Our laboratory customers fill 96-well plates and deep-well blocks by hand, one column at a time, and complain of sore thumbs.
We want a hand-held, battery-powered electronic pipette with eight channels to sell to them.

1. Each channel takes up to 1200 µL, set in steps of 1 µL, with at least 10% extra air to blow the tip out. Accuracy to ISO 8655-2.
2. Eight nozzles in line at 9 mm pitch. They carry standard tips: cone 6.8 mm across at the end, widening 0.07 mm per mm for 13 mm. Tips seat 9 mm deep, have rims of 8.4 to 8.8 mm, take about 6 N each to push on or off, and must be pushed 4 mm to come free.
3. A full fill in 3 s, a full dispense in 4 s, and 500 such cycles on one charge.
4. One thumb push ejects all eight tips with no more than 25 N. Other controls stay under 6 N and suit either hand.
5. The nozzle row turns to any angle against the hand with less than 5 N at its edge, and stays there.
6. No more than 300 g, and 320 mm long without tips.
7. Whatever sample vapour reaches comes off without tools and is autoclaved in one piece at 121 °C. The rest is wiped with 70% ethanol. Use is at 4 to 40 °C.
8. It charges from our 5 V supply (3.5 x 1.35 mm barrel plug) and on our bench stand, whose two contacts are 29.6 mm apart.
9. We expect 3,000 a year, at a works cost of €150 or less. Tooling money is tight.
10. We have an assembly room, a calibration bench and a small machine shop. Suppliers within reach do sheet metal, die casting, plastic and rubber moulding, extrusion, springs, turned parts, 3D printing, circuit boards and plating.

---

**What eight channels ask of one hand**

Four demands matter. Loading eight tips takes 8 x 6 = 48 N along the axis. Stripping them together would take the same again, far over the thumb's 25 N. The pistons must be driven against eight seals. Everything near the sample must survive 121 °C, which no motor, cell or display should have to do. So the pipette splits into a handle with the drive and a liquid end with cylinders and pistons.

**Nine-millimetre bores at nine-millimetre pitch**

Stroke costs length three times: in the barrels, in the piston bar's travel above them, and in the rod's travel below the motor. With the same walls, a single row at 9 mm pitch leaves room for bores of about 6.3 mm. Filling and 10% of blow-out then take 42 mm of travel, and the pipette grows to about 342 mm, over the limit.

I stagger the barrels instead, 3.75 mm to either side of the nozzle line. Neighbours then stand 11.7 mm apart, which takes an 11.5 mm barrel with a 9 mm bore. At 63.6 µL per mm, 1200 µL needs 18.9 mm. I allow 19.7 mm, plus 2.6 mm for blow-out. Each nozzle is eccentric to its barrel, so one cylinder turned either way serves both rows.

Cylinders are PVDF, for vapour and steam. An EPDM cup covers each PEI piston's end, so only its lip has to seal.

**Pushing and pulling the pistons**

One PEI pushbar carries all eight pistons. A 13 mm brass bush on one 3 mm shaft guides it, and a slot on the second shaft stops it turning.

The seals drag about 8 x 1.5 N x 0.3 = 3.6 N. A light spring, 3 to 7 N, pushes the pistons up and takes up the screw's backlash over most of the stroke. Pushing down therefore costs at most about 11 N. A bought stepper actuator gives 20 N at 7.5 mm/s and moves 0.0127 mm a step, or 0.81 µL.

The spring alone cannot be trusted to lift the pistons: at the top its 3 N is less than the seals' 3.6 N, and a dry seal after autoclaving may drag more. A 13 N magnet on the motor shaft grips a steel cap on the pushrod, so at least 16 N is available upwards. A spring of the same rate that gave 16 N at the top would reach nearly 20 N at the bottom. With the seals that makes 23 N, more than the motor has.

Home is found by driving the bush onto a rib of the frame. A position sensor would cost money and wiring. Without one, lost steps show only at the next homing. Until then a wrong volume passes unseen, so how often to home must be settled.

**A joint that turns, holds and lets go**

A screwed or latched drive rod would have to be undone inside the joint. The magnet lets the cap turn under it and pulls off by hand. Around it, the stem of the liquid end runs in the backbone's reamed 12 mm bore with 0.05 mm of play, and a fluted nut holds it by a flange.

Three nested wave washers press the flange down with 42 N. Friction on both faces gives 42 x 0.25 x 7 mm x 2 = 147 N mm, or 3.3 N at the edge of the manifold, 45 mm out. A shove harder than tip loading lifts the stem 0.25 mm onto a solid shoulder, which spares the washers.

With the liquid end off, nothing else would keep the washers on its stem. An O-ring in a shallow groove above them does: it is 13.5 mm across, and their bore is 12.8 mm. Freed, they spring up by about 0.5 mm, so it sits 0.6 mm above their working height. It turns in a recess of the backbone's nose without touching, and adds no friction to the swivel.

**Stripping eight tips with one thumb**

A flat stripper would meet all eight tips at once: 48 N plus springs. Mine has 0.5 mm steps, so the tips leave in pairs, outermost first. Two tips take 12 N; springs and rubbing add about 9 N.

The manifold's covers are the sleeve that carries the stripper. The thumb's rod ends in a foot that presses on a round collar, so ejection works at any angle of the row.

The middle pair is met after 2 mm and must go 4 mm further, so a 6 mm stroke would leave nothing for tolerances. Nine moulded lengths lie between the foot's stop and the tips. Eight at 0.1 mm and the covers at 0.3 mm make 1.1 mm, and play at the collar and the stem's keys adds 0.2 mm. The stroke is therefore 7.5 mm, and the covers have 8.2 mm of room above the frame.

**Head, keys and cell**

Two triggers side by side, four keys set evenly about the centre line and a symmetrical finger hook suit either hand. Each trigger bends on its own 0.75 mm polypropylene leaf, with no pivot to assemble. One silicone mat holds the keys and covers all six switches.

Driving takes about 5.9 s a cycle at 1.7 W, or 10 J. A 3.7 V, 0.5 Ah cell holds 6,660 J, enough for about 660 cycles before losses. The socket opens at the top of the head, and the contacts for the stand sit in its lower edge.

**Where moulds pay**

At 3,000 a year, with 24,000 cylinders and as many pistons, moulding beats machining or printing. It also leaves outer faces that wipe clean. Moulding asks for even walls, mostly near 1.6 mm, and draft.

Draft is wrong in a cylinder. As moulded, the bore widens from 8.4 to 8.9 mm, which would change the volume per mm by 12%. It is therefore fine-bored parallel and polished. The backbone is reamed and the stem's journal turned for the same reason.

Handle shells are PC-ABS and the backbone PBT-GF30. Frame, stem and pushrod are PP-GF30, and the covers PP. Mat and cups are moulded rubber. Rod, cap and bush are turned from bar, and the piston clips are stamped.

Tooling money settles the frame: its two halves are one moulding, used face to face, so a second large mould is saved.

**Bought parts**

Actuator, magnet, cell, display glass, switches, socket, contacts, wave washers, O-ring, guide pins and screws are bought. All screws share one 2.2 mm thread.

**Order of assembly**

1. Screw the magnet to the motor and the motor into the backbone. Add the ejector foot, rod and spring, and slide the unit into the grip.
2. Thread nut, collar and sleeve spring onto the stem. Put in the return spring and pushrod, then screw on the pushbar.
3. Hang in the pistons, clip them, and fit and grease the seals. Add shafts and cylinders, and close the frame round them.
4. Add the stripper and covers, lay in the washers, roll the O-ring into its groove above them, and couple the liquid end.
5. Stake the triggers, fit window, mat and programmed board, and plug in the motor. Close the head, screw it to the grip and press on the button.
6. Fit cell and door, home, leak-test and calibrate by weighing.

**Check against the brief**

- Volume: met, 1253 µL available. Step: met, 0.81 µL for 1 µL. Blow-out: met, 165 µL or 14%, against 10%.
- ISO 8655-2: to be tested. The bush's 0.03 mm play can tilt the bar by 0.11 mm either way at the farthest piston, about 15 µL in all if the drag reverses it. The standard's limit must be set against that, and the bush lengthened if need be.
- Pitch and cone: met, at 9 mm and 6.8 mm widening 0.07 mm per mm. Swivel play moves the nozzle ends about 0.35 mm either way, and the tip ends more.
- Times: met on the actuator's rating, 2.5 s of 3 to fill and 3 s of 4 to dispense. Seal drag is calculated and still to be measured.
- 500 cycles: to be tested; about 660 before losses. Driver, display and pauses may take 24%, still to be worked out.
- Ejection force: about 21 N, to be tested. It assumes that each pair loosens within 0.5 mm. Two pairs at once would take 33 N, over the 25 N; then steps and stroke must grow.
- Stripping travel: to be tested. The middle pair gets 5.5 mm, or 4.2 mm with every tolerance against it. A cone 0.01 mm too wide seats its tip 0.14 mm lower, which comes off that; 0.014 mm uses up the last 0.2 mm, so the cone must be held closer or the stroke lengthened. On the smallest rims the stripper overlaps only about 0.2 mm all round. Side play of the sleeve and the bar in it, about 0.25 mm together, can take that away on one side, so both must be guided more closely.
- Controls: estimated at 3.5 to 5 N for the triggers and 2.2 N for the keys, under 6 N, to be tested. Either hand: met.
- Turning: any angle, met. The force, about 3.3 N at a friction of 0.25, and the hold, by friction only, are to be tested.
- Mass: met, 256 g of 300. Length: met, 282 mm of 320.
- Removal without tools: met. Once the nut is off, the liquid end hangs on the magnet until it is pulled away. Autoclaving in one piece: met, as the O-ring keeps the wave washers on the stem. Its hold after many autoclavings is to be tested.
- Autoclaving, ethanol and 4 to 40 °C: materials chosen for them, to be tested.
- Charging: plug size, 3.5 x 1.35 mm, and contact spacing, 29.6 mm, met; the charging circuit, motor driver and controller are not in the model yet and still to be designed.
- Works cost: not costed; parts, moulds and assembly must be priced against €150. The shared frame and cylinder moulds, homing without a sensor, and the common screws serve it.

design.py (build123d, millimetres) builds the pieces and their assembly, and ends with product, the parts list, where each made piece names the folder of its shop programs. Its other words: bodies: what moves as one, the first standing still; joins: how the copies of a body hold; joints: a tree, each at 0 in the pose drawn; holds_by: the pair that keeps a setting, or hand, or load; lifted: off the floor for this move; flexible: thin and springy; stops: copies that meet at the end of a range; followers: pushed along until they touch; springs: their two ends; cables: drawn only; order: each copy with the way it comes from, and how far; show: about six seconds of the product at work; limbs: a latch, tab or flap that bends as part of its piece; yearly: how many are made in a year; spec: the ratings, loads, sizes and flows of such a product. Part 1 of 2:

FILE: design.py
"""The pipette's own frame: x across the nozzles, y from the nozzle ends up to the head, z toward the keys.
Shells and what lies on the board are drawn in that frame; the other pieces stand on their own z axis, with y to the front."""
from functools import cache
from math import acos, cos, radians, sin, tan

from build123d import *


WALL, DRAFT, LEAST_DRAFT, PLAY, CORNER = 1.6, 1, 0.6, 0.1, 1
TILT, LIFT = 11.1, 6.8
SCREW, SCREW_HEAD, PILOT, CLEAR, WELL, BOSS = 2.2, 4.2, 1.75, 2.5, 4.7, 4.8  # tapping screws ST2.2
SHORT, LONG = 6.5, 9.5

# Channels: pitch 9, with the barrels staggered in two rows
PITCH, STAGGER = 9, 3.75
CHANNELS = [((k - 3.5) * PITCH, STAGGER * (-1) ** k) for k in range(8)]
CONE_END, CONE_TAPER, CONE_LONG = 6.8, 0.07, 13
SHANK, AIRWAY, PORT = 7.9, 2.9, 1.3
BORE, BARREL, BARREL_Y, BORE_Y, BORED_Y, BARREL_TOP = 9, 11.5, 23, 24.5, 25.8, 52
STROKE, BLOW_OUT, EJECT = 19.7, 2.6, 7.5  # 63.6 uL a millimetre: 1200 uL and 4% over; home is counted from the lower stop, and set at calibration
PISTON_Y, PISTON_ROD, PISTON_HEAD, HEAD_THICK, PIP = 27.6, 3, 4.8, 1.3, 0.3
KNOB, GROOVE, GROOVE_AT, CROWN, SEAL_LONG, SEAL_BORE, LIP, LIP_END = 4.8, 3.6, 1.8, 0.8, 3.3, 3.3, 9.4, 3

# Frame and pushbar
FRAME_Y, FRAME_TOP, FRAME_NECK, FRAME_HIGH, FRAME_ROOM = 18.9, 94, 100, 8.6, 7.2
FRAME_WIDE, FRAME_NARROW = 39.2, 37.2
CUSHION, CUSHION_BORE, CUSHION_LONG, FRAME_FLOOR = 3, 1, 68, 20.7
BAR_HALF, BAR_WIDE, BAR_HIGH, BAR_PLATE = 35, 13.6, 7, 2.8
BUSH, BUSH_BORE, BUSH_LONG, BUSH_FLANGE, BUSH_SEAT = 4.5, 3.03, 13, 6, 0.8
GUIDE, GUIDE_LONG, GUIDE_X, GUIDE_Y = 3, 40, 18, 53
LOW_RIB = 55.1
BAR_Y = LOW_RIB + BLOW_OUT
BAR_TOP = BAR_Y + BAR_HIGH
TOP_RIB = BAR_Y + BUSH_LONG + STROKE
CLIPS = [(CHANNELS[k][0] + PITCH, CHANNELS[k][1]) for k in (0, 1, 4, 5)]
CLIP_LONG, CLIP_ARM, CLIP_HUB, CLIP_THICK, CLIP_CORNER = 21, 2.6, 5, 0.3, 0.5
FRAME_SCREWS, FRAME_SEAT, SLIT = [(38.2, 21.2), (10, 90.3)], 3, 0.15

# Stem, pushrod and coupling
STEM, STEM_BORE, STEM_Y, STEM_FLOOR, STEM_TOP = 12, 8.4, 87, 93.5, 145
JOURNAL, STEM_END = STEM - 0.05, 11.2
STEM_STOP = STEM_TOP + 0.25
REAMED_Y = STEM_STOP - 0.7
FLAT_Y, FLAT_LONG, FLATS = 89.5, 2.6, 8.4
FLANGE, FLANGE_Y, FLANGE_TOP, WASHERS, WASHER_HIGH, WASHER_THICK = 15.6, 118.5, 120.5, 3, 1.1, 0.2
ROD, ROD_FLATS, ROD_TOP, ROD_SOCKET, ROD_SEAT = 4.6, 3.8, 107.8, 2, 2.3
CAP, CAP_THICK, CAP_SHANK, CAP_LONG, CAP_NECK, CAP_GROOVE = 8, 1.5, 3, 6, 2.2, (-4, -2.5)
MAGNET_Y, MAGNET_HIGH, STUD, STUD_LONG = ROD_TOP + CAP_THICK, 11.5, 3, 5  # M3
NUT, NUT_Y, NUT_THREAD = 22, 116.5, 17  # M17 x 1
NOSE_Y = FLANGE_TOP + WASHER_HIGH + (WASHERS - 1) * WASHER_THICK
KEEPER, KEEPER_THICK, KEEPER_Y = 11.5, 1, NOSE_Y + 0.6  # an O-ring keeps the washers on the stem; freed, they stand 0.5 higher
KEEPER_ROOM, KEEPER_TOP = 14, NOSE_Y + 2  # its recess in the nose, clear of it even when the stem lifts
DECK_Y, DECK_THICK = 143, 2.5
MOTOR, MOTOR_Y, MOTOR_LONG, MOTOR_THREAD, MOTOR_BUSH = 20, 170, 18, 10, 7  # M10 x 1

# Covers, which slide down as the ejector sleeve
COVER_Y, COVER_TOP, COVER_END, COVER_BELLY, COVER_HIGH, COVER_CHIN, COVER_KNEE, COVER_EDGE = 12, 104, 42, 45, 11.6, 7.5, 27, 3
NECK, NECK_TOP, NECK_LIP, COLLAR_TOP = 28.6, 109, 23, 116
RIDGE_END, RIDGE_RADIUS, RIDGE_FLARE, RIDGE_HIGH = 44, 10, 24, 14.8
COVER_SCREWS, COVER_SEAT, COVER_PAD, COVER_DRAFT = [(39.9, 15), (41, 87)], 4, 6.5, 1.5
STRIPPER_Y, STRIPPER_HALF, STRIPPER_WIDE, STRIPPER_THICK, STRIPPER_HOLE = 11, 36.3, 10, 4, 8.1
STRIPPER_STEP = 0.5  # from one pair of tips to the next

# Grip: an egg section, as (y, rear radius, front radius, height of the front)
GRIP_Y, HEAD_Y = 130.5, 212.5
EGG = [(GRIP_Y, 11.8, 7.8, 22.8), (HEAD_Y, 14, 8.8, 24.3)]
GRIP_FLOOR, GRIP_SCREW_Y, SPIGOT_Y, CHANNEL = 2, 196.5, 189, 9.4
SEAM_Y, SEAM_SLOPE, BAND = 202, 1 / 6, 3.5
HOOK, HOOK_WIDE, HOOK_THICK, COVE = [(-7, 209.9), (-28, 209.5), (-48, 201)], 21, 3, 4  # its middle line, as (z, y)

# Ejector
EJECTOR_Z, EJECTOR_ROD, EJECTOR_Y, EJECTOR_TOP, KNURL = 16.5, 3, 128.5, 210, 7
FOOT_WIDE, FOOT_TOP, ABSORBER = 14, 141.5, 9.2
FOOT_CORES, FOOT_CORE, FOOT_CORED = [(-3.4, 13.3), (3.4, 13.3)], 2.6, 10.5
BUTTON_Y, BUTTON_TOP = 198.5, 212

# Head
HEAD_HALF, HEAD_CORNER, HEAD_TOP, FACE, BACK, FACE_EDGE, BACK_EDGE = 19.3, 279.5, 282, 9.5, 13.5, 2, 4
SCOOP_X, SCOOP_Y, SCOOP, SCOOP_LEAN = 15.2, 211.2, 9, 20  # the shoulders lean back, and blend into the neck
LAP = 1  # the back's lip inside the bezel's rim
WINDOW_Y, WINDOW, PANE, PANE_THICK = 267, (27.5, 14), (31, 17.5), 0.5
KEY_X, KEY_ROWS, KEY_SIZE, KEY_PROUD = 9.2, (251.6, 243.6), (11.5, 5), 1.2
KEYS = [(s * KEY_X, y) for y in KEY_ROWS for s in (-1, 1)]
MAT_Y = sum(KEY_ROWS) / 2
TRIGGER_Y, TRIGGER_TOP, TROUGH, TROUGH_HALF = 223.4, 235.5, 7.3, 18.3
PADDLE_WIDE, PADDLE_Z = 17.8, 8.3
ROOT_Y, ROOT_HALF, ROOT_Z, LEAF, LEAF_THICK = 233.7, 7.5, TROUGH - 0.3, 4, 0.75
PEG, PEG_HEAD, PEGS = 1.4, (2.6, 0.5), [(s * 3.5, 234.55) for s in (-1, 1)]
TRIGGER_HINGE = ROOT_Y - LEAF / 2
TRIGGERS, STUB = [(s * KEY_X, 225.8) for s in (-1, 1)], (7, 3)  # the mat's seats for the triggers
STAKES = [(x + u, y) for x, _ in TRIGGERS for u, y in PEGS]
WEB, FLAP_Z = 0.6, TROUGH - 0.8 * WALL
SWITCHES, SWITCH_HIGH, SWITCH_TRAVEL = KEYS + TRIGGERS, 2.5, 0.2
BOARD_Z, BOARD_THICK = 1.2, 1.2
BOARD_TOP = BOARD_Z + BOARD_THICK
KEY_GAP, TRIGGER_GAP = 0.3, 0.1  # between the mat's plungers and the switches
PAD, PAD_THICK, PAD_Y = (24, 11), 2, 264
BOARD_SIDE = [(15.5, 214.8), (16.5, 215.8), (16.5, 276), (6, 279.5)]
BOARD_OUTLINE = BOARD_SIDE + [(-x, y) for x, y in BOARD_SIDE[::-1]]
HEAD_SCREWS, HEAD_SEAT = [(-9.5, 218), (9.5, 218), (0, MAT_Y)], -1.8
LCD_Y, LCD_Z, LCD_PINS, LCD_HOLE, LCD_ROW = 265.8, BOARD_TOP + PAD_THICK, range(-11, 12, 2), 0.9, -10.27
CONTACT_X, CONTACT, CONTACT_Y, CONTACT_LONG = 14.8, 2 * BOARD_Z, 213.5, 5.5
SOCKET_Y, CELL_PLUG_Y, MOTOR_PLUG_Y = 270.5, 224.8, 215.8
SOCKET_TABS, SOCKET_SLOT = [(0, 0, 0), (0, 5, 0), (3.3, 2.5, 90)], (2, 0.8)  # centre pin, sleeve and switch, as (x, y, turn)
BAY_Y, BAY_TOP, BAY_HALF, BAY_FLOOR, CELL_Y, CELL = 223, 265, 13.5, -4.5, 227, (25, 37, 6)
DOOR_Y, DOOR_TOP, DOOR_SLIDE, DOOR_SCREW_Y, TONGUE = 221.5, 271.5, 1.5, 267.3, 4

# Coil springs, drawn as tubes: wire, outside, active coils, free length, fitted length
RETURN_SPRING = (0.55, 7.8, 13, 53, ROD_TOP - STEM_FLOOR)  # 3 to 7 N: takes up the lead screw's backlash
SLEEVE_SPRING = (0.9, 15, 3, 18, COLLAR_TOP - 2 - FRAME_NECK)
EJECTOR_SPRING = (0.5, 4.6, 36, 64, BUTTON_Y - DECK_Y - DECK_THICK)

CUT, KEEP, UP = Mode.SUBTRACT, Mode.INTERSECT, (Align.CENTER, Align.CENTER, Align.MIN)


def across(y, x=0, z=0):
    """The plane square to the pipette's axis at y."""
    return Plane((x, y, z), x_dir=(-1, 0, 0), z_dir=(0, 1, 0))


def pad(x0, x1, y0, y1, z0, z1, mode=Mode.ADD, draft=DRAFT):
    """Feature: a rectangular pad or pocket that narrows from z0 to z1."""
    root = Plane(((x0 + x1) / 2, (y0 + y1) / 2, z0), x_dir=(1, 0, 0), z_dir=(0, 0, z1 - z0))
    extrude(Face.make_rect(abs(x1 - x0), abs(y1 - y0), root), abs(z1 - z0), taper=draft, mode=mode)


def posts(places, d, z0, z1, mode=Mode.ADD, draft=DRAFT):
    """Feature: round bosses or holes that narrow from z0 to z1."""
    high = abs(z1 - z0)
    with Locations(*[Location((x, y, z0), (0 if z1 > z0 else 180, 0, 0)) for x, y in places]):
        if draft:
            Cone(d / 2, d / 2 - high * tan(radians(draft)), high, align=UP, mode=mode)
        else:
            Cylinder(d / 2, high, align=UP, mode=mode)


def holes(places, d, z0, z1):
    posts(places, d, z0, z1, CUT, 0)


def turned(*profile, start=0):
    """A solid of revolution about z from (diameter, height) corners; heights count from start."""
    with BuildPart() as solid:
        with BuildSketch(Plane.XZ):
            Polygon(*[(d / 2, z - start) for d, z in profile], align=None)
        revolve(axis=Axis.Z)
    return solid.part


def sideways(*corners):
    """A prism right across x, from (y, z) corners."""
    with BuildPart() as prism:
        with BuildSketch(Plane.YZ):
            Polygon(*corners, align=None)
        extrude(amount=100, both=True)
    return prism.part


def egg_sizes(y):
    return [a + (b - a) * (y - GRIP_Y) / (HEAD_Y - GRIP_Y) for a, b in zip(*EGG)][1:]


def egg(y, inset=0):
    """The grip's section at y."""
    rear, front, high = egg_sizes(y)
    centre = high - front
    lean = acos((rear - front) / centre)
    (x0, z0), (x1, z1) = [((r - inset) * sin(lean), c + (r - inset) * cos(lean)) for r, c in ((rear, 0), (front, centre))]
    with BuildSketch() as section:
        with BuildLine():
            ThreePointArc((-x0, z0), (0, inset - rear), (x0, z0))
            Line((x0, z0), (x1, z1))
            ThreePointArc((x1, z1), (0, high - inset), (-x1, z1))
            Line((-x1, z1), (-x0, z0))
        make_face()
    return section.sketch


def egg_body(y0, y1, inset=0):
    """The grip's form between two heights."""
    with BuildPart() as body:
        for y in (y0, y1):
            with BuildSketch(across(y)):
                add(egg(y, inset))
        loft(ruled=True)
    return body.part


# ---------------------------------------------------------------- liquid end

@cache
def cover_body(inset):
    """Half the manifold's outer form, less inset all round."""
    y0, y1, end, high = COVER_Y + inset, COVER_TOP - inset, COVER_END - inset, COVER_HIGH - inset
    chin, knee = (COVER_Y - 1, COVER_CHIN - 1.15 * inset), (COVER_KNEE - 1.6 * inset, high)  # inside, the knee lies lower to clear the barrels
    with BuildPart() as body:
        with BuildSketch() as plan:
            with BuildLine():
                Polyline((0, y0), (end, y0))
                ThreePointArc((end, y0), (COVER_BELLY - inset, (y0 + y1) / 2), (end, y1))
                Line((end, y1), (0, y1))
                mirror(about=Plane.YZ)
            make_face()
            fillet([v for v in plan.vertices() if abs(v.X) > 1], COVER_EDGE + 0.5 - inset)
        extrude(amount=COVER_HIGH + 1, taper=COVER_DRAFT)
        with BuildSketch(Plane.YZ):  # the face curves in toward the nozzles
            with BuildLine():
                Polyline(chin, (COVER_Y - 1, -1), (NECK_TOP, -1), (NECK_TOP, high), knee)
                TangentArc(knee, chin, tangent=(-1, 0))
            make_face()
        extrude(amount=2 * COVER_BELLY, both=True, mode=KEEP)
        face = body.faces().filter_by(lambda f: f.normal_at().Z > 0.7)
        fillet([e for f in face for e in f.edges() if sum(e in g.edges() for g in face) == 1], COVER_EDGE - inset)
        add(ridge(inset))
        with Locations(across(0)):
            add(turned((0, COVER_TOP - 5), (NECK - 2 * inset, COVER_TOP - 5), (NECK - 2 * inset, NECK_TOP - inset), (0, NECK_TOP - inset)))
        split(bisect_by=Plane.XY)
    return body.part


def ridge(inset):
    """The ridge that runs down from the neck to a round end."""
    with BuildPart() as body:
        for y, radius, lean in ((RIDGE_END, RIDGE_RADIUS, 0), (COVER_TOP - inset, RIDGE_FLARE, COVER_DRAFT)):
            with BuildSketch(across(y).rotated((lean, 0, 0))):
                with Locations(Location((0, RIDGE_HIGH - radius, 0), -90)):
                    Circle(radius - inset)
        loft()
        with Locations(across(RIDGE_END, z=RIDGE_HIGH - RIDGE_RADIUS)):
            Sphere(RIDGE_RADIUS - inset, arc_size2=0, align=None, rotation=(0, 0, -90))
        split(bisect_by=Plane.XY.offset(6))
    return body.part


def make_cover(front):
    screws = [(s * x, y) for x, y in COVER_SCREWS for s in (-1, 1)]
    with BuildPart() as room:
        add(cover_body(WALL))
        posts(screws, WELL + 2.3, COVER_HIGH, -1, CUT, LEAST_DRAFT)
        for x in (-3 * PITCH, -PITCH, PITCH, 3 * PITCH):  # ribs back the stripper bar, and stop against the frame
            pad(x - 0.6, x + 0.6, STRIPPER_Y + STRIPPER_THICK, FRAME_Y + 0.15, COVER_HIGH, 3, CUT, LEAST_DRAFT)
        for x, _ in CHANNELS[1::2]:  # rails ride on the frame's face and sides, and keep the side load off the nozzles
            pad(x - 0.5, x + 0.5, FRAME_Y, FRAME_Y + 14, COVER_HIGH, FRAME_HIGH + 0.15, CUT, LEAST_DRAFT)
        for s in (-1, 1):
            pad(s * (FRAME_WIDE + 0.05), s * COVER_BELLY, FRAME_Y + 13, FRAME_Y + 14.2, COVER_HIGH, 1, CUT, LEAST_DRAFT)
    with BuildPart() as cover:
        add(cover_body(0))
        add(room.part, mode=CUT)
        with BuildSketch(across(NECK_TOP)):
            Circle(NECK_LIP / 2 + PLAY)
        extrude(amount=2 * WALL, both=True, mode=CUT)
        pad(-STRIPPER_HALF - 0.35, STRIPPER_HALF + 0.35, STRIPPER_Y, COVER_Y + WALL + 0.5, 0, STRIPPER_WIDE / 2 + PLAY, CUT, 3)
        seat = COVER_SEAT if front else COVER_PAD
        with BuildSketch(Plane.XY.offset(seat)):  # the screws lie in notches that open to the side
            with Locations(*[(x + (3 if x > 0 else -3), y) for x, y in screws]):
                SlotCenterToCenter(6, WELL - 0.2)
            with Locations(*[(x + (3 if x > 0 else -3), y - 3) for x, y in screws[:2]]):
                Rectangle(6 + WELL - 0.2, 6)
        extrude(amount=COVER_HIGH, taper=-LEAST_DRAFT, mode=CUT)
        posts(screws, CLEAR + 0.1 if front else PILOT, 0, seat, CUT, LEAST_DRAFT)
    return cover.part


def make_front_cover():
    return make_cover(True)


def make_rear_cover():
    return make_cover(False)


def make_stripper_bar():
    """Stands 0.5 to 2 above the seated collars: the tips leave in pairs, and the outer steps stop them from being driven on too far."""
    step = COVER_Y + WALL + 0.2 - STRIPPER_Y
    with BuildPart() as bar:
        pad(-STRIPPER_HALF, STRIPPER_HALF, -STRIPPER_WIDE / 2, STRIPPER_WIDE / 2, STRIPPER_THICK, 0, draft=LEAST_DRAFT)
        pad(2 - STRIPPER_HALF, STRIPPER_HALF - 2, -STRIPPER_WIDE / 2 - 1, STRIPPER_WIDE / 2 + 1, STRIPPER_THICK, step)  # flange inside the covers
        for k in (1, 2, 3):
            for s in (-1, 1):
                pad(s * k * PITCH, s * (STRIPPER_HALF - 0.05), 0.05 - STRIPPER_WIDE / 2, STRIPPER_WIDE / 2 - 0.05, 0, -k * STRIPPER_STEP)
        posts([(x, 0) for x, _ in CHANNELS], STRIPPER_HOLE, STRIPPER_THICK, -3 * STRIPPER_STEP, CUT, LEAST_DRAFT)  # under the collar of a tip 1000
    return bar.part


def make_ejector_collar():
    lip, bore = NECK_TOP - WALL - PLAY, NECK_LIP - 2.4
    with BuildPart() as collar:
        add(turned((bore, lip - 1.5), (NECK_LIP + 2, lip - 1.4), (NECK_LIP + 2, lip), (NECK_LIP, lip), (NECK_LIP, NECK_TOP), (NECK, NECK_TOP + 0.1), (NECK - 0.4, COLLAR_TOP),
                   (STEM + 0.4, COLLAR_TOP), (STEM + 0.4, COLLAR_TOP - 2), (bore - 0.3, COLLAR_TOP - 2), start=NECK_TOP))
        fillet(collar.edges().filter_by(GeomType.CIRCLE).sort_by(SortBy.RADIUS)[-2:], 0.5)
    return collar.part


def frame_plan(inset):
    side = [(FRAME_WIDE - inset, FRAME_Y + inset * (FRAME_FLOOR - FRAME_Y) / WALL), (FRAME_WIDE - inset, LOW_RIB), (FRAME_NARROW - inset, LOW_RIB + 10), (FRAME_NARROW - inset, FRAME_TOP - inset)]
    return side + [(-x, y) for x, y in side[::-1]]


def frame_notches():
    """Feature: the corners over the frame's two lower screws."""
    x, y = FRAME_SCREWS[0]
    for s, floor in ((1, FRAME_SEAT), (-1, LONG - FRAME_SEAT)):
        pad(s * (x - 2.6), s * (x + 4), y - 4, y + 3, FRAME_HIGH, floor, CUT, 3)


def make_frame_half():
    """Two of these, face to face, hold cylinders, guide shafts and stem"""
    own = [(x, z) for x, z in CHANNELS if z > 0]
    pilots = [(-x, y) for x, y in FRAME_SCREWS]
    with BuildPart() as half:
        with BuildSketch():
            Polygon(*frame_plan(0), align=None)
        extrude(amount=FRAME_HIGH, taper=LEAST_DRAFT)
        with BuildSketch():
            Polygon(*frame_plan(WALL), align=None)
        extrude(amount=FRAME_ROOM, taper=LEAST_DRAFT, mode=CUT)
        pad(1 - FRAME_WIDE, FRAME_WIDE - 1, BARREL_TOP, LOW_RIB + 0.07, FRAME_ROOM, 0, draft=LEAST_DRAFT)
        pad(1 - FRAME_WIDE, FRAME_WIDE - 1, BARREL_TOP - 5, BARREL_TOP - 3.5, FRAME_ROOM, 0, draft=LEAST_DRAFT)
        for x in (-GUIDE_X, GUIDE_X):
            pad(x - 3, x + 3, TOP_RIB - 0.07, FRAME_TOP - 0.5, FRAME_ROOM, 0, draft=LEAST_DRAFT)
        pad(-8.5, 8.5, STEM_Y + PLAY, FRAME_TOP - 0.5, FRAME_ROOM, 0)
        with Locations(across(0)):
            add(turned((0, STEM_Y + 0.6), (STEM + 4.5, STEM_Y + 0.6), (STEM + 4.5, FRAME_NECK), (0, FRAME_NECK)))
        split(bisect_by=Plane.XY.offset(SLIT))  # the halves meet at the lower screws only, so that the upper ones clamp the stem
        posts([FRAME_SCREWS[0], pilots[0]], BOSS + 0.3, SLIT, LONG - FRAME_SEAT)
        posts([FRAME_SCREWS[0], pilots[0]], BOSS, SLIT, 0)
        pad(WALL - FRAME_WIDE, 4 * PITCH, BARREL_Y - 0.3, BARREL_Y + 5, 0, FRAME_ROOM, CUT, LEAST_DRAFT)
        with Locations(*[across(BARREL_Y, x, z) for x, z in CHANNELS]):  # saddles for the barrels; the cushion holds them up against the rib
            add(turned((0, 0), (BARREL + PLAY, 0), (BARREL - 0.4, BARREL_TOP - BARREL_Y - 1), (0, BARREL_TOP - BARREL_Y - 1)), mode=CUT)
        for x, z in own:
            pad(x - 4.6, x + 4.6, BARREL_Y - 0.3, BARREL_TOP, FRAME_ROOM, FRAME_HIGH + 1, CUT, LEAST_DRAFT)
            pad(x - 5.7, x + 5.7, BARREL_TOP - 6, BARREL_TOP - 2.5, 0, z + 1, CUT)
            pad(x - 1.9, x + 1.9, BARREL_TOP - 1, LOW_RIB + 1, 0, z + 1.9, CUT)
            pad(-x - 2.5, 2.5 - x, BARREL_Y + 0.4, BARREL_Y + 1.5, FRAME_ROOM, FRAME_ROOM - CUSHION)  # the cushion is pressed in behind these, between two end stops
        for s in (-1, 1):
            pad(s * CUSHION_LONG / 2, s * (CUSHION_LONG / 2 + 2.8), FRAME_FLOOR - 0.5, BARREL_Y - 0.5, FRAME_ROOM, FRAME_SEAT - 1)
        for y0, y1, d, row in ((FRAME_Y - 1, BARREL_Y + 1, SHANK + PLAY, [x for x, _ in CHANNELS]), (STEM_Y - 1, FRAME_NECK, STEM, [0]),
                               (GUIDE_Y - PLAY, GUIDE_Y + GUIDE_LONG + PLAY, GUIDE, [-GUIDE_X, GUIDE_X])):
            with BuildSketch(across(y0)):
                with Locations(*[(x, 0) for x in row]):
                    Circle(d / 2)
            extrude(amount=y1 - y0, mode=CUT)
        for s in (-1, 1):  # keys for the stem's slots
            pad(s * (FLATS / 2 + PLAY), s * (STEM / 2 + 1), FLAT_Y + PLAY, FLAT_Y + FLAT_LONG, FRAME_ROOM, SLIT, draft=LEAST_DRAFT)
        posts([FRAME_SCREWS[1]], WELL + 2.2, FRAME_ROOM, SLIT)
        posts([pilots[1]], BOSS + 0.6, FRAME_ROOM, SLIT)
        posts(FRAME_SCREWS[1:], WELL, FRAME_HIGH, FRAME_SEAT, CUT)
        frame_notches()
        holes(FRAME_SCREWS, CLEAR, 0, FRAME_HIGH)
        posts(pilots, PILOT + 0.1, 0, FRAME_HIGH, CUT, LEAST_DRAFT)
    return half.part


def make_barrel_cushion():
    """A silicone tube, squeezed by a quarter: it presses each barrel against the frame's rib with about 5 N, ten times its seal's drag"""
    return tube(CUSHION, CUSHION_BORE, CUSHION_LONG)


def cylinder_blank():
    """As moulded, with a drafted bore."""
    with BuildPart() as blank:
        add(turned((0, 0), (CONE_END, 0), (CONE_END + CONE_TAPER * CONE_LONG, CONE_LONG), (SHANK, BARREL_Y), (0, BARREL_Y)))
        fillet(blank.edges().filter_by(GeomType.CIRCLE).sort_by(Axis.Z)[0], 0.4)
        posts([(0, STAGGER)], BARREL, BARREL_Y, BARREL_TOP, draft=LEAST_DRAFT)
        with Locations((0, STAGGER)):  # with a lead-in for the seal
            add(turned((0, BORE_Y), (BORE - 0.62, BORE_Y), (BORE - 0.12, BARREL_TOP - 1), (BORE + 0.5, BARREL_TOP), (0, BARREL_TOP)), mode=CUT)
        posts([(0, 0)], AIRWAY, 0, BARREL_Y - 1.2, CUT, LEAST_DRAFT)
        holes([(0, 0.3)], PORT, 0, BORE_Y)
    return blank.part


def make_cylinder():
    """The core needs draft, so the bore is fine-bored parallel and polished"""
    with BuildPart() as cylinder:
        add(cylinder_blank())
        holes([(0, STAGGER)], BORE, BORED_Y, BARREL_TOP)
    return cylinder.part


def make_piston():
    top = BAR_TOP - PISTON_Y
    return turned((0, CROWN), (KNOB - 1, CROWN + 0.05), (KNOB, CROWN + 0.6), (KNOB, GROOVE_AT), (GROOVE, GROOVE_AT), (GROOVE, SEAL_LONG), (BORE - 0.25, SEAL_LONG), (BORE - 0.25, SEAL_LONG + 1),
                  (PISTON_ROD, SEAL_LONG + 1.2), (PISTON_ROD, top - HEAD_THICK), (PISTON_HEAD, top - HEAD_THICK), (PISTON_HEAD, top - 0.2), (2, top - 0.1), (1.2, top + PIP), (0, top + PIP))


def make_lip_seal():
    return turned((0, 0), (7.6, 0), (LIP, LIP_END - 0.3), (LIP - 0.2, LIP_END), (LIP - 1.5, LIP_END), (6.6, 1), (6.1, 1), (5.6, SEAL_LONG), (SEAL_BORE, SEAL_LONG),
                  (SEAL_BORE, GROOVE_AT - PLAY), (KNOB - 0.3, GROOVE_AT - PLAY), (KNOB - 0.3, CROWN + 0.5), (KNOB - 1.2, CROWN), (0, CROWN))


def make_pushbar():
    """A close bush on one shaft keeps it square; a slot on the other only stops it turning"""
    under = BAR_HIGH - BAR_PLATE
    bush, slot, heads, clips = (-GUIDE_X, 0), (GUIDE_X, 0), [(-x, z) for x, z in CHANNELS], [(-x, z) for x, z in CLIPS]
    with BuildPart() as bar:
        pad(-BAR_HALF, BAR_HALF, -BAR_WIDE / 2, BAR_WIDE / 2, BAR_HIGH, under)
        pad(1 - BAR_HALF, BAR_HALF - 1, -0.9, 0.9, under, BUSH_SEAT)
        posts([bush, (0, 0)], 7.6, under, BUSH_SEAT)
        posts([slot], 7.6, under, 0)  # lands on the lower stop with the bush
        posts(clips, BOSS + 0.6, under, BUSH_SEAT)
        posts([(x + u, z + z / STAGGER * (CLIP_ARM / 2 + 0.8)) for x, z in clips for u in (-5, 5)], 1.4, BAR_HIGH, BAR_HIGH + 0.8)  # nibs keep the clips from turning
        holes([bush], BUSH - 0.08, 0, BAR_HIGH)
        with BuildSketch():
            with Locations(slot):
                SlotCenterToCenter(0.6, GUIDE + 0.25)
        extrude(amount=BAR_HIGH, mode=CUT)
        holes([(0, 0)], WELL, 0, ROD_SEAT)
        holes([(0, 0)], CLEAR, 0, BAR_HIGH)
        with BuildSketch(Plane.XY.offset(BAR_HIGH)):  # the pushrod's socket holds it by its flats
            Circle((ROD + PLAY) / 2)
            Rectangle(2 * ROD, ROD_FLATS + PLAY, mode=KEEP)
        extrude(amount=-ROD_SOCKET, mode=CUT)
        posts(clips, PILOT + 0.1, 0, BAR_HIGH, CUT, LEAST_DRAFT)
        holes(heads, PISTON_HEAD + 0.2, BAR_HIGH - HEAD_THICK, BAR_HIGH)
        with BuildSketch(Plane.XY.offset(under)):  # each piston hangs in a slot that is open to its side
            with Locations(*[(x, 2 * z) for x, z in heads]):
                SlotCenterToCenter(2 * STAGGER, PISTON_ROD + 0.2, rotation=90)
        extrude(amount=BAR_PLATE, mode=CUT)
    return bar.part


def clip_outline():
    quarter = [(CLIP_LONG / 2, CLIP_ARM / 2), (2.8, CLIP_ARM / 2), (1.4, CLIP_HUB / 2)]
    half = quarter + [(-x, y) for x, y in quarter[::-1]]
    return half + [(-x, -y) for x, y in half]


def make_piston_clip():
    """A two-armed leaf that presses two piston heads into their seats"""
    with BuildPart() as clip:
        with BuildSketch() as blank:
            Polygon(*clip_outline(), align=None)
            fillet(blank.vertices(), CLIP_CORNER)
            Circle(CLEAR / 2, mode=CUT)
        extrude(amount=CLIP_THICK)
    return clip.part


def make_guide_bush():
    """Knurled, and pressed in up to its flange, which is the lower stop"""
    return turned((BUSH_BORE, 0), (BUSH_FLANGE, 0), (BUSH_FLANGE, BUSH_SEAT), (BUSH, BUSH_SEAT), (BUSH, BAR_HIGH), (BUSH - 0.2, BAR_HIGH + 0.5), (BUSH - 0.2, BUSH_LONG), (BUSH_BORE, BUSH_LONG))


def make_stem(stock=0):
    """The journal above the flange is turned, and runs in the backbone's reamed bore"""
    journal = [(JOURNAL, FLANGE_TOP), (JOURNAL, STEM_TOP - 1.8), (STEM_END, STEM_TOP - 1), (STEM_END, STEM_TOP)]
    with BuildPart() as stem:
        add(turned((0, STEM_Y - 0.1), (STEM, STEM_Y), (STEM, FLANGE_Y), (FLANGE, FLANGE_Y), (FLANGE, FLANGE_TOP + stock),
                   *[(d + 2 * stock, y + stock) for d, y in journal], (0, STEM_TOP + stock), start=STEM_FLOOR))
        for s in (-1, 1):  # two slots key it in the frame
            pad(s * FLATS / 2, s * STEM, -STEM, STEM, FLAT_Y - STEM_FLOOR, FLAT_Y + FLAT_LONG - STEM_FLOOR, CUT, 0)
        if not stock:  # a groove for the keeper ring, turned with the journal
            low, high, seat = KEEPER_Y, KEEPER_Y + KEEPER_THICK, KEEPER + 0.1
            add(turned((seat, low), (STEM + 1, low), (STEM + 1, high), (seat, high), start=STEM_FLOOR), mode=CUT)
        posts([(0, 0)], STEM_BORE, 0, STEM_TOP + stock - STEM_FLOOR, CUT, -LEAST_DRAFT)
        holes([(0, 0)], ROD + 0.4, STEM_Y - 1 - STEM_FLOOR, 0)
    return stem.part


def make_pushrod():
    """Moulded over its cap"""
    foot, floor = BAR_TOP - ROD_SOCKET, ROD_TOP - CAP_LONG
    with BuildPart() as rod:
        add(turned((0, foot + LONG - 1), (PILOT, foot + LONG - 1), (PILOT, foot), (ROD - 0.5, foot), (ROD, foot + 0.3), (ROD, foot + LONG - 1), (ROD - 0.6, foot + LONG + 1),
                   (ROD - 0.6, floor - 2), (2 * CAP_SHANK, floor), (2 * CAP_SHANK, ROD_TOP), (0, ROD_TOP), start=foot))
        with Locations((0, 0, ROD_TOP - foot)):
            add(make_pushrod_cap(), mode=CUT)
        for s in (-1, 1):
            pad(-ROD, ROD, s * ROD_FLATS / 2, s * ROD, 0, ROD_SOCKET + 0.3, CUT, 0)
    return rod.part


def make_pushrod_cap():
    """A knurled and grooved insert of magnetic stainless: the spring's seat and the coupling magnet's armature"""
    low, high = CAP_GROOVE
    return turned((0, -CAP_LONG), (CAP_SHANK - 0.6, -CAP_LONG), (CAP_SHANK, 0.5 - CAP_LONG), (CAP_SHANK, low), (CAP_NECK, low), (CAP_NECK, high), (CAP_SHANK, high),
                  (CAP_SHANK, 0), (CAP, 0), (CAP, CAP_THICK), (0, CAP_THICK))


def make_coupling_nut():
    with BuildPart() as nut:
        add(turned((STEM + 0.3, NUT_Y), (NUT - 1.6, NUT_Y), (NUT - 0.6, NUT_Y + 0.5), (NUT, GRIP_Y), (NUT_THREAD, GRIP_Y), (NUT_THREAD, FLANGE_TOP - 0.5),
                   (FLANGE + 0.3, FLANGE_TOP - 0.5), (FLANGE + 0.3, FLANGE_Y), (STEM + 0.3, FLANGE_Y), start=NUT_Y))
        with PolarLocations(NUT / 2 + 1.8, 8, start_angle=22.5):  # flutes for the fingers
            Cone(2.6, 2.4, GRIP_Y - NUT_Y - 3, align=UP, mode=CUT)
    return nut.part


# ---------------------------------------------------------------- handle

def backbone_blank():
    """Carries the actuator and guides the ejector rod; its nose takes the coupling nut"""
    seat, deck = GRIP_Y + GRIP_FLOOR, DECK_Y + DECK_THICK
    with BuildPart() as bone:
        add(turned((0, NOSE_Y), (NUT_THREAD - 1, NOSE_Y), (NUT_THREAD, NOSE_Y + 0.5), (NUT_THREAD, seat), (19, seat), (19.2, DECK_Y), (15.6, DECK_Y), (15.6, deck),
                   (15, MOTOR_Y), (0, MOTOR_Y), start=NOSE_Y))
        with BuildSketch(Plane.XY.offset(DECK_Y - NOSE_Y)):
            add(egg(DECK_Y, WALL + PLAY))
            with Locations((0, EJECTOR_Z)):
                Circle(EJECTOR_ROD / 2 + 0.15, mode=CUT)
            split(bisect_by=Plane.ZX.offset(-9.8))  # a flat for the gate
        extrude(amount=DECK_THICK)
        add(turned((0, NOSE_Y), (KEEPER_ROOM, NOSE_Y), (KEEPER_ROOM - 0.05, KEEPER_TOP), (STEM + 0.5, KEEPER_TOP), (STEM - 0.1, KEEPER_TOP + 0.4),
                   (STEM - 0.56, STEM_STOP), (MOTOR_THREAD + 0.4, STEM_STOP), (MOTOR_THREAD, MOTOR_Y - MOTOR_BUSH),
                   (MOTOR_THREAD, MOTOR_Y), (0, MOTOR_Y), start=NOSE_Y), mode=CUT)
    return bone.part


def make_backbone():
    with BuildPart() as bone:
        add(backbone_blank())
        holes([(0, 0)], STEM, 0, REAMED_Y - NOSE_Y)
    return bone.part


def seam(z, band=0):
    """A point of the slanted seam between grip and head."""
    return (SEAM_Y + band - SEAM_SLOPE * z, z)


GRIP_RIM = [seam(40), seam(0), (HEAD_Y - PLAY, -0.8)]
GRIP_SCREW_Z = 0.3 - egg_sizes(GRIP_SCREW_Y)[0]


def countersink():
    return turned((0, -2), (SCREW_HEAD + 0.2, -2), (SCREW_HEAD + 0.2, -0.1), (CLEAR, (SCREW_HEAD - CLEAR) / 2), (CLEAR, 3), (0, 3))


def hook():
    tip = HOOK[-1][0]
    with BuildPart() as blade:
        with BuildSketch(Plane.YZ):
            with BuildLine(mode=Mode.PRIVATE):
                middle = ThreePointArc(*[(y, z) for z, y in HOOK])
            SlotArc(middle, HOOK_THICK)
        extrude(amount=HOOK_WIDE, both=True)
        with BuildSketch(across(SPIGOT_Y)):
            SlotOverall(-2 * (tip + 1.5), HOOK_WIDE, rotation=90)
        extrude(amount=40, mode=KEEP)
        fillet([e for f in blade.faces().sort_by(SortBy.AREA)[-2:] for e in f.edges() if e.center().Z < HOOK[0][0] - 3], 1.1)
    return blade.part


def hook_root():
    """The cove under the hook, where the finger lies"""
    y = HOOK[0][1] - COVE - 0.5
    r = egg_sizes(y)[0] - 0.2
    with BuildPart() as cove:
        with BuildSketch():
            with BuildLine():
                RadiusArc((r, y), (r + COVE, y + COVE), COVE + 0.5)
                Polyline((r + COVE, y + COVE), (r - 0.5, y + COVE + 0.5), (r - 0.5, y), (r, y))
            make_face()
        revolve(axis=Axis.Y, revolution_arc=180)
        with BuildSketch(across(y)):
            Rectangle(HOOK_WIDE - 3, 60)
        extrude(amount=COVE + 1, taper=-DRAFT, mode=KEEP)
    return cove.part


def make_grip():
    with BuildPart() as grip:
        add(egg_body(GRIP_Y, HEAD_Y - PLAY))
        fillet(grip.faces().sort_by(Axis.Y)[0].edges(), 0.5)
        add(hook())
        add(hook_root())
        add(egg_body(GRIP_Y + GRIP_FLOOR, HEAD_Y + 5, WALL), mode=CUT)
        add(sideways(*GRIP_RIM, (HEAD_Y + 5, -0.8), (HEAD_Y + 5, 40)), mode=CUT)
        with BuildSketch(across(GRIP_Y)):  # the floor passes the backbone's nose and the ejector foot
            Circle(NUT_THREAD / 2 + PLAY)
            add(foot_section(0.25))
        extrude(amount=GRIP_FLOOR, mode=CUT)
        with Locations((0, GRIP_SCREW_Y, GRIP_SCREW_Z)):
            add(countersink(), mode=CUT)
    return grip.part


def foot_section(more=0, hollow=NUT / 2 + 0.4):
    with BuildSketch() as section:
        add(egg(GRIP_Y, WALL + 0.3 - more))
        Rectangle(FOOT_WIDE + 2 * more, 30, align=(Align.CENTER, Align.MIN), mode=KEEP)
        Circle(hollow - more, mode=CUT)
    return section.sketch


def rod_seat(mouth, floor):
    """Feature: a hole with a lead-in, into which the ejector rod is pressed down to the floor"""
    holes([(0, EJECTOR_Z)], EJECTOR_ROD - 0.08, mouth, floor)
    posts([(0, EJECTOR_Z)], EJECTOR_ROD + 0.5, mouth, floor, CUT, 6)


def make_ejector_foot():
    top, stop = FOOT_TOP - COLLAR_TOP, GRIP_Y + GRIP_FLOOR + EJECT - COLLAR_TOP
    with BuildPart() as foot:
        with BuildSketch(Plane((0, 0, stop), x_dir=(-1, 0, 0), z_dir=(0, 0, -1))):
            add(foot_section())
        extrude(amount=stop, taper=LEAST_DRAFT)
        with BuildSketch(Plane.XY.offset(stop)):  # a ledge lands on the grip's floor at the end of the stroke
            add(foot_section(hollow=9.9))
        extrude(amount=top - stop)
        add(sideways((14.8, -1), (15.8, 7.5), (21.5, 12), (30, 12), (30, -1)), mode=CUT)
        rod_seat(top, EJECTOR_Y - COLLAR_TOP)
        posts(FOOT_CORES, FOOT_CORE, top, FOOT_CORED, CUT, LEAST_DRAFT)  # cored
    return foot.part


def button_body(inset):
    with BuildPart() as body:
        with BuildSketch() as section:
            add(egg(BUTTON_Y - EJECT, WALL + 0.2 + inset))
            split(bisect_by=Plane.ZX.offset(FACE + 0.3 + inset))
            fillet(section.vertices().group_by(Axis.Y)[0], 2.2 - inset)
        extrude(amount=BUTTON_TOP - BUTTON_Y - 1.4 * inset, taper=DRAFT)
        fillet(body.faces().sort_by(Axis.Z)[-1].edges(), 1.5 - 0.8 * inset)
    return body.part


def make_ejector_button():
    high = BUTTON_TOP - BUTTON_Y
    with BuildPart() as button:
        add(button_body(0))
        add(button_body(1.4), mode=CUT)
        posts([(0, EJECTOR_Z)], 5.8, high - 1, 0, draft=LEAST_DRAFT)
        rod_seat(0, EJECTOR_TOP - BUTTON_Y)
    return button.part


def pin(d, long, end=0.3):
    return turned((0, 0), (d - 2 * end, 0), (d, end), (d, long - end), (d - 2 * end, long), (0, long))


def tube(outside, bore, long):
    return turned((bore, 0), (outside, 0), (outside, long), (bore, long))


def make_ejector_rod():
    """Knurled at both ends"""
    return pin(EJECTOR_ROD, EJECTOR_TOP - EJECTOR_Y)


def make_shock_absorber():
    return tube(ABSORBER, EJECTOR_ROD, DECK_Y - FOOT_TOP)


def head_plan(inset):
    half = HEAD_HALF - inset
    with BuildSketch() as plan:
        with BuildLine():
            Polyline((-half, HEAD_CORNER - inset), (-half, HEAD_Y + inset), (half, HEAD_Y + inset), (half, HEAD_CORNER - inset))
            ThreePointArc((half, HEAD_CORNER - inset), (0, HEAD_TOP - inset), (-half, HEAD_CORNER - inset))
        make_face()
        fillet(plan.vertices(), BACK_EDGE + 0.5 - inset)
    return plan.sketch


def head_body(high, edge, inset):
    """One half of the head's outer form, less inset all round."""
    with BuildPart() as body:
        extrude(head_plan(inset), high - inset, taper=DRAFT)
        fillet(body.faces().sort_by(Axis.Z)[-1].edges(), edge - inset)
    return body.part


def lap(play=0):
    """The lip along the inner half of the head's rim; with play, its rebate"""
    with BuildPart() as lip:
        with BuildSketch():
            add(head_plan((WALL + PLAY) / 2 - play))
            add(head_plan(WALL + play), mode=CUT)
            with Locations((0, HEAD_Y)):  # it ends beside the contacts
                Rectangle(2 * (CONTACT_X + WALL - play), 10, mode=CUT)
        extrude(amount=LAP + play)
    return lip.part


def bezel_body(inset):
    """The head's front with the neck and the band round the ejector button; with an inset, its open-ended room."""
    with BuildPart() as body:
        add(egg_body(SPIGOT_Y, HEAD_Y + 3, inset))
        add(sideways(seam(0, -inset), seam(30, -inset), seam(30, BAND), seam(FACE - inset, BAND), (HEAD_Y + 5, FACE - inset), (HEAD_Y + 5, 0)), mode=KEEP)
        add(head_body(FACE, FACE_EDGE, inset))
        pad(-TROUGH_HALF, TROUGH_HALF, TRIGGER_Y - 0.6 - 0.8 * inset, TRIGGER_TOP + 0.2 + 0.8 * inset, FACE + 1, TROUGH - 0.8 * inset, CUT)
        with BuildSketch(Plane.XY.offset(FACE + 1)):
            with Locations(*[(s * (SCOOP_X + 5), SCOOP_Y) for s in (-1, 1)]):
                SlotCenterToCenter(10, SCOOP + 2 * inset)
        extrude(amount=FACE + 2, dir=(0, 0, -1), taper=SCOOP_LEAN, mode=CUT)
    return body.part


def key_shape(more=0):
    """A key's barrel outline."""
    x, y = KEY_SIZE[0] / 2 + more, KEY_SIZE[1] / 2 + more
    with BuildSketch() as key:
        with BuildLine():
            for s in (-1, 1):
                ThreePointArc((s * x, s * (y - 0.9)), (0, s * y), (-s * x, s * (y - 0.9)))
                Line((s * x, 0.9 - y), (s * x, y - 0.9))
        make_face()
        fillet(key.vertices(), 1.2 + more)
    return key.sketch


def head_ports(mode=CUT, reach=1):
    """Feature: openings at the parting for the two charging contacts and the socket."""
    with Locations(*[across(HEAD_Y - reach, s * CONTACT_X) for s in (-1, 1)]):
        Cylinder(CONTACT / 2, reach + 3, align=UP, mode=mode)
    for z in (BOARD_Z + 0.2, BOARD_Z - 6.8):
        pad(-3.7, 3.7, HEAD_TOP - 3, HEAD_TOP + reach, 0, z, mode, 3)


def make_bezel():
    with BuildPart() as bezel:
        add(bezel_body(0))
        add(bezel_body(WALL), mode=CUT)
        add(lap(PLAY), mode=CUT)
        with BuildSketch(Plane.XY.offset(FACE - WALL)):
            with Locations((0, WINDOW_Y)):
                RectangleRounded(*WINDOW, 0.5)
            with Locations(*KEYS):
                add(key_shape(0.3))
        extrude(amount=WALL, mode=CUT)
        with Locations((0, WINDOW_Y, FACE - WALL)):  # seat of the pane
            Box(PANE[0] + 0.3, PANE[1] + 0.3, PANE_THICK, align=UP, mode=CUT)
        with BuildSketch(Plane.XY.offset(TROUGH)):
            with Locations(*TRIGGERS):
                RectangleRounded(STUB[0] + 0.6, STUB[1] + 0.8, CORNER + 0.3)
        extrude(amount=-WALL, mode=CUT)
        for x, _ in TRIGGERS:  # grooves for the triggers' roots
            pad(x - ROOT_HALF - PLAY, x + ROOT_HALF + PLAY, ROOT_Y, TRIGGER_TOP - PLAY, TROUGH, ROOT_Z, CUT)
        holes(STAKES, PEG + PLAY, FLAP_Z, ROOT_Z)
        posts(HEAD_SCREWS, BOSS, FACE - WALL, BOARD_TOP)
        holes(HEAD_SCREWS, PILOT, BOARD_TOP, FACE - 1.2)
        head_ports()
    return bezel.part


def rear_body(inset):
    """The head's back with its battery bay; with an inset, its room."""
    wall = 0.9 * inset
    with BuildPart() as body:
        add(head_body(BACK, BACK_EDGE, inset), rotation=(0, 180, 0))
        pad(-BAY_HALF - wall, BAY_HALF + wall, DOOR_Y - PLAY - wall, DOOR_TOP + DOOR_SLIDE + 0.3 + wall, -BACK, WALL - BACK + wall, CUT, 3)
        pad(-BAY_HALF - wall, BAY_HALF + wall, BAY_Y - wall, BAY_TOP + wall, -BACK, BAY_FLOOR + wall, CUT, 3)
    return body.part


def spigot_channel(reach=1):
    """The channel in the spigot that passes the actuator's tail and its leads."""
    with BuildPart() as channel:
        with BuildSketch(across(SPIGOT_Y - reach)):
            Circle(CHANNEL)
            Polygon((-CHANNEL, 0), (CHANNEL, 0), (CHANNEL + 0.5, 10), (-CHANNEL - 0.5, 10), align=None)
        extrude(amount=HEAD_Y + WALL + 2.5 + reach - SPIGOT_Y)
    return channel.part


def make_rear_housing():
    with BuildPart() as spigot:  # plugs into the grip
        add(egg_body(SPIGOT_Y - 1, HEAD_Y + 3, WALL + PLAY))
        add(sideways((SPIGOT_Y + 0.3, -15), (SPIGOT_Y, 0), (SPIGOT_Y + 0.3, 4.5), (SEAM_Y - 2, 4.5), (SEAM_Y - 1, 0), (HEAD_Y + 1, 0), (HEAD_Y + 1.2, -9), (HEAD_Y + 4, -13)), mode=KEEP)
    with BuildPart() as room:
        add(rear_body(WALL))
        add(spigot_channel())
        for x, _ in HEAD_SCREWS[:2]:  # the lower screws' wells join the end wall and the bay
            pad(x - 3.5, x + 3.5, HEAD_Y + 0.5, BAY_Y, -BACK, -0.4, CUT)
    with BuildPart() as rear:
        add(rear_body(0))
        add(spigot.part)
        add(room.part, mode=CUT)
        add(lap())
        posts([(0, GRIP_SCREW_Y)], BOSS, -10, -3.5)
        holes([(0, GRIP_SCREW_Y)], PILOT, -BACK, 0)
        posts(HEAD_SCREWS[2:], WELL + 2.6, BAY_FLOOR, -0.4)
        posts(HEAD_SCREWS, BOSS + 0.4, -0.4, BOARD_Z)
        posts(HEAD_SCREWS, WELL, -BACK, HEAD_SEAT, CUT, LEAST_DRAFT)
        holes(HEAD_SCREWS, CLEAR, HEAD_SEAT, BOARD_Z)
        for s in (-1, 1):  # end stops for the cell
            pad(s * 9, s * 10.4, BAY_Y - 0.5, CELL_Y - 0.3, BAY_FLOOR, -10)
        posts([(0, DOOR_SCREW_Y)], BOSS, WALL - BACK, -3.8)
        holes([(0, DOOR_SCREW_Y)], PILOT, -BACK, 0)
        pad(-TONGUE - 1, TONGUE + 1, DOOR_Y - 3, CELL_Y, 0, WALL - BACK - 2 * PLAY, CUT, 3)  # passes the cell's plug and the door's tongue
        head_ports()
    return rear.part


def make_battery_door():
    inner = WALL - BACK
    with BuildPart() as door:
        pad(0.2 - BAY_HALF, BAY_HALF - 0.2, DOOR_Y, DOOR_TOP, inner, -BACK)
        pad(-TONGUE, TONGUE, DOOR_Y + 0.2 - DOOR_SLIDE, DOOR_Y + 2, inner, inner + 1.2)
        with Locations((0, DOOR_SCREW_Y, -BACK)):
            add(countersink(), mode=CUT)
        for k in range(4):  # thumb grooves
            pad(-6, 6, DOOR_Y + 8 + 2.5 * k, DOOR_Y + 9.2 + 2.5 * k, -BACK, 0.3 - BACK, CUT)
    return door.part


def make_trigger(head=PEG_HEAD):
    """A paddle on a leaf, whose root is heat-staked into the bezel; its free edge stops on the trough's floor."""
    with BuildPart() as trigger:
        pad(-PADDLE_WIDE / 2, PADDLE_WIDE / 2, TRIGGER_Y, TRIGGER_TOP, PADDLE_Z, FACE)
        fillet(trigger.edges().group_by(Axis.Z)[-1], 0.3)
        with BuildSketch(Plane.YZ):  # leaf, root and pegs
            with Locations((TRIGGER_HINGE, FACE - LEAF_THICK - 1)):
                RectangleRounded(LEAF, 2, 0.4)
        extrude(amount=PADDLE_WIDE, both=True, mode=CUT)
        pad(-ROOT_HALF, ROOT_HALF, ROOT_Y, TRIGGER_TOP - PLAY, PADDLE_Z, ROOT_Z)
        posts(PEGS, PEG, ROOT_Z, FLAP_Z)
        posts(PEGS, head[0], FLAP_Z, FLAP_Z - head[1])
    return trigger.part


def make_key_mat():
    top, step = FACE - WALL, TRIGGER_TOP + 2
    with BuildPart() as mat:
        for y0, y1, z0, z1 in ((step, MAT_Y + 7.4, top, top), (step, step + 1, top, FLAP_Z), (TRIGGER_Y - 0.6, step + 1, FLAP_Z, FLAP_Z)):
            pad(-16.4, 16.4, y0, y1, z0, z1 - WEB, draft=0)  # the web steps down under the triggers' trough
        with BuildSketch(Plane.XY.offset(top)):
            with Locations(*KEYS):
                add(key_shape())
        extrude(amount=WALL + KEY_PROUD, dir=(0, 0, 1))
        fillet(mat.edges().group_by(Axis.Z)[-1], 0.7)
        with Locations(*[(x, y, FLAP_Z) for x, y in TRIGGERS]):
            add(plate(STUB, PADDLE_Z - FLAP_Z))
        for places, y, z, gap in ((KEYS, MAT_Y, top - WEB, KEY_GAP), (TRIGGERS, TRIGGER_Y + 7, FLAP_Z - WEB, TRIGGER_GAP)):  # plungers, and feet that stand on the board
            posts(places, 3, z, BOARD_TOP + SWITCH_HIGH + gap)
            for s in (-1, 1):
                pad(s * 15.3, s * 16.4, y - 7, y + 7, z, BOARD_TOP)
                pad(-2, 2, y + s * 3.5, y + s * 6, z, BOARD_TOP)
        holes([(0, MAT_Y)], BOSS + PLAY, top - WEB, FACE)
        holes(STAKES, PEG_HEAD[0] + 0.4, FLAP_Z - WEB, FLAP_Z)
    return mat.part


def plate(size, thick):
    with BuildPart() as flat:
        with BuildSketch():
            RectangleRounded(*size, CORNER)
        extrude(amount=thick)
    return flat.part


def make_window():
    return plate(PANE, PANE_THICK)


def make_foam_pad():
    """Self-adhesive foam: two hold the cell against the door, squeezed 30%, and one beds the display"""
    return plate(PAD, PAD_THICK)


def socket_tabs(y0=0):
    return Locations(*[Location((x, y0 + y), turn) for x, y, turn in SOCKET_TABS])


def make_board():
    with BuildPart() as board:
        with BuildSketch():
            Polygon(*BOARD_OUTLINE, align=None)
            with socket_tabs(SOCKET_Y):
                SlotOverall(*SOCKET_SLOT, mode=CUT)
        extrude(amount=BOARD_THICK)
        holes(HEAD_SCREWS, CLEAR, 0, BOARD_THICK)
        holes([(x, LCD_Y + LCD_ROW) for x in LCD_PINS], LCD_HOLE, 0, BOARD_THICK)
    return board.part


def make_spring(wire, outside, coils, free, fitted):
    return tube(outside, outside - 2 * wire, fitted)

# ---------------------------------------------------------------- bought

def make_screw(long, sunk=False):
    head = [(SCREW, (SCREW - SCREW_HEAD) / 2), (SCREW_HEAD, 0), (0, 0)] if sunk else [(SCREW, 0), (SCREW_HEAD, 0), (SCREW_HEAD, 1.05), (2.8, 1.83), (0, 1.83)]
    with BuildPart() as screw:
        add(turned((0, -long), (0.4, -long), (SCREW, 1.76 - long), *head))
        for x, y in ((1.1, 0.25), (0.25, 1.1)):  # cross recess
            pad(-x, x, -y, y, head[-1][1], head[-1][1] - 0.8, CUT, 0)
    return screw.part


def make_actuator():
    with BuildPart() as motor:
        add(turned((4.1, -29), (8, -29), (8, -MOTOR_BUSH), (MOTOR_THREAD, -MOTOR_BUSH), (MOTOR_THREAD, 0), (MOTOR, 0), (MOTOR, MOTOR_LONG), (6, MOTOR_LONG), (6, MOTOR_LONG + 20),
                   (0, MOTOR_LONG + 20), (0, 7), (4.1, 7)))
        pad(-3.5, 3.5, 4, 7, MOTOR_LONG, MOTOR_LONG + 3, draft=0)
    return motor.part


def make_actuator_shaft():
    return turned((0, -STUD_LONG), (STUD, -STUD_LONG), (STUD, 0), (4, 0), (4, 36), (0, 36))


def make_coupling_magnet():
    """Pulls the pistons up by the pushrod's cap, lets the manifold turn, and lets go when the liquid end is taken off"""
    return turned((0, 0), (CAP, 0), (CAP, 4.5), (6, 4.5), (6, MAGNET_HIGH), (STUD, MAGNET_HIGH), (STUD, 5), (0, 5))


def make_switch_body():
    with BuildPart() as body:
        Box(4.2, 3.2, SWITCH_HIGH - 0.7, align=UP)
        holes([(0, 0)], 2.3, 1.2 - SWITCH_TRAVEL, SWITCH_HIGH)
    return body.part


def make_display():
    with BuildPart() as glass:
        Box(30, 18, 2.8, align=UP)
        pad(-15, 15, -9, -6.5, 1.3, 2.8, CUT, 0)  # the ledge that the pins grip
    return glass.part


def make_display_pin():
    tip = BOARD_Z - LCD_Z - 1
    with BuildPart() as clip:
        with BuildSketch(Plane.YZ):
            Polygon((-7.5, 1.3), (-7.5, 1.6), (LCD_ROW - 0.15, 1.6), (LCD_ROW - 0.15, tip), (LCD_ROW + 0.15, tip), (LCD_ROW + 0.15, -0.3),
                    (-7.5, -0.3), (-7.5, 0), (-9, 0), (-9, 1.3), align=None)
        extrude(amount=0.3, both=True)
    return clip.part


def make_socket():
    """Takes a 3.5 x 1.35 barrel plug from +y; the origin is the centre pin's terminal"""
    with BuildPart() as socket:
        pad(-3.2, 3.2, -0.7, 10.8, 0, -6.5, draft=0)
        with Locations(across(2.3, z=-3.6)):
            add(turned((1.3, 0), (3.9, 0), (3.9, 8.5), (0, 8.5), (0, 7.5), (1.3, 7.5)), mode=CUT)
        with BuildSketch():  # three tabs go through the board, and are clipped under the display
            with socket_tabs():
                Rectangle(1.6, 0.3)
        extrude(amount=BOARD_THICK + 0.8)
    return socket.part


def make_contact():
    """Meets the charging stand."""
    with BuildPart() as contact:
        add(pin(CONTACT - 0.3, 2))
        pad(-CONTACT / 2, CONTACT / 2, -CONTACT / 2, CONTACT / 2, 2, CONTACT_LONG, draft=0)
    return contact.part


def make_cell():
    with BuildPart() as cell:
        Box(*CELL, align=(Align.CENTER, Align.MIN, Align.MAX))
        fillet(cell.edges().filter_by(Axis.Y), 1.8)
    return cell.part
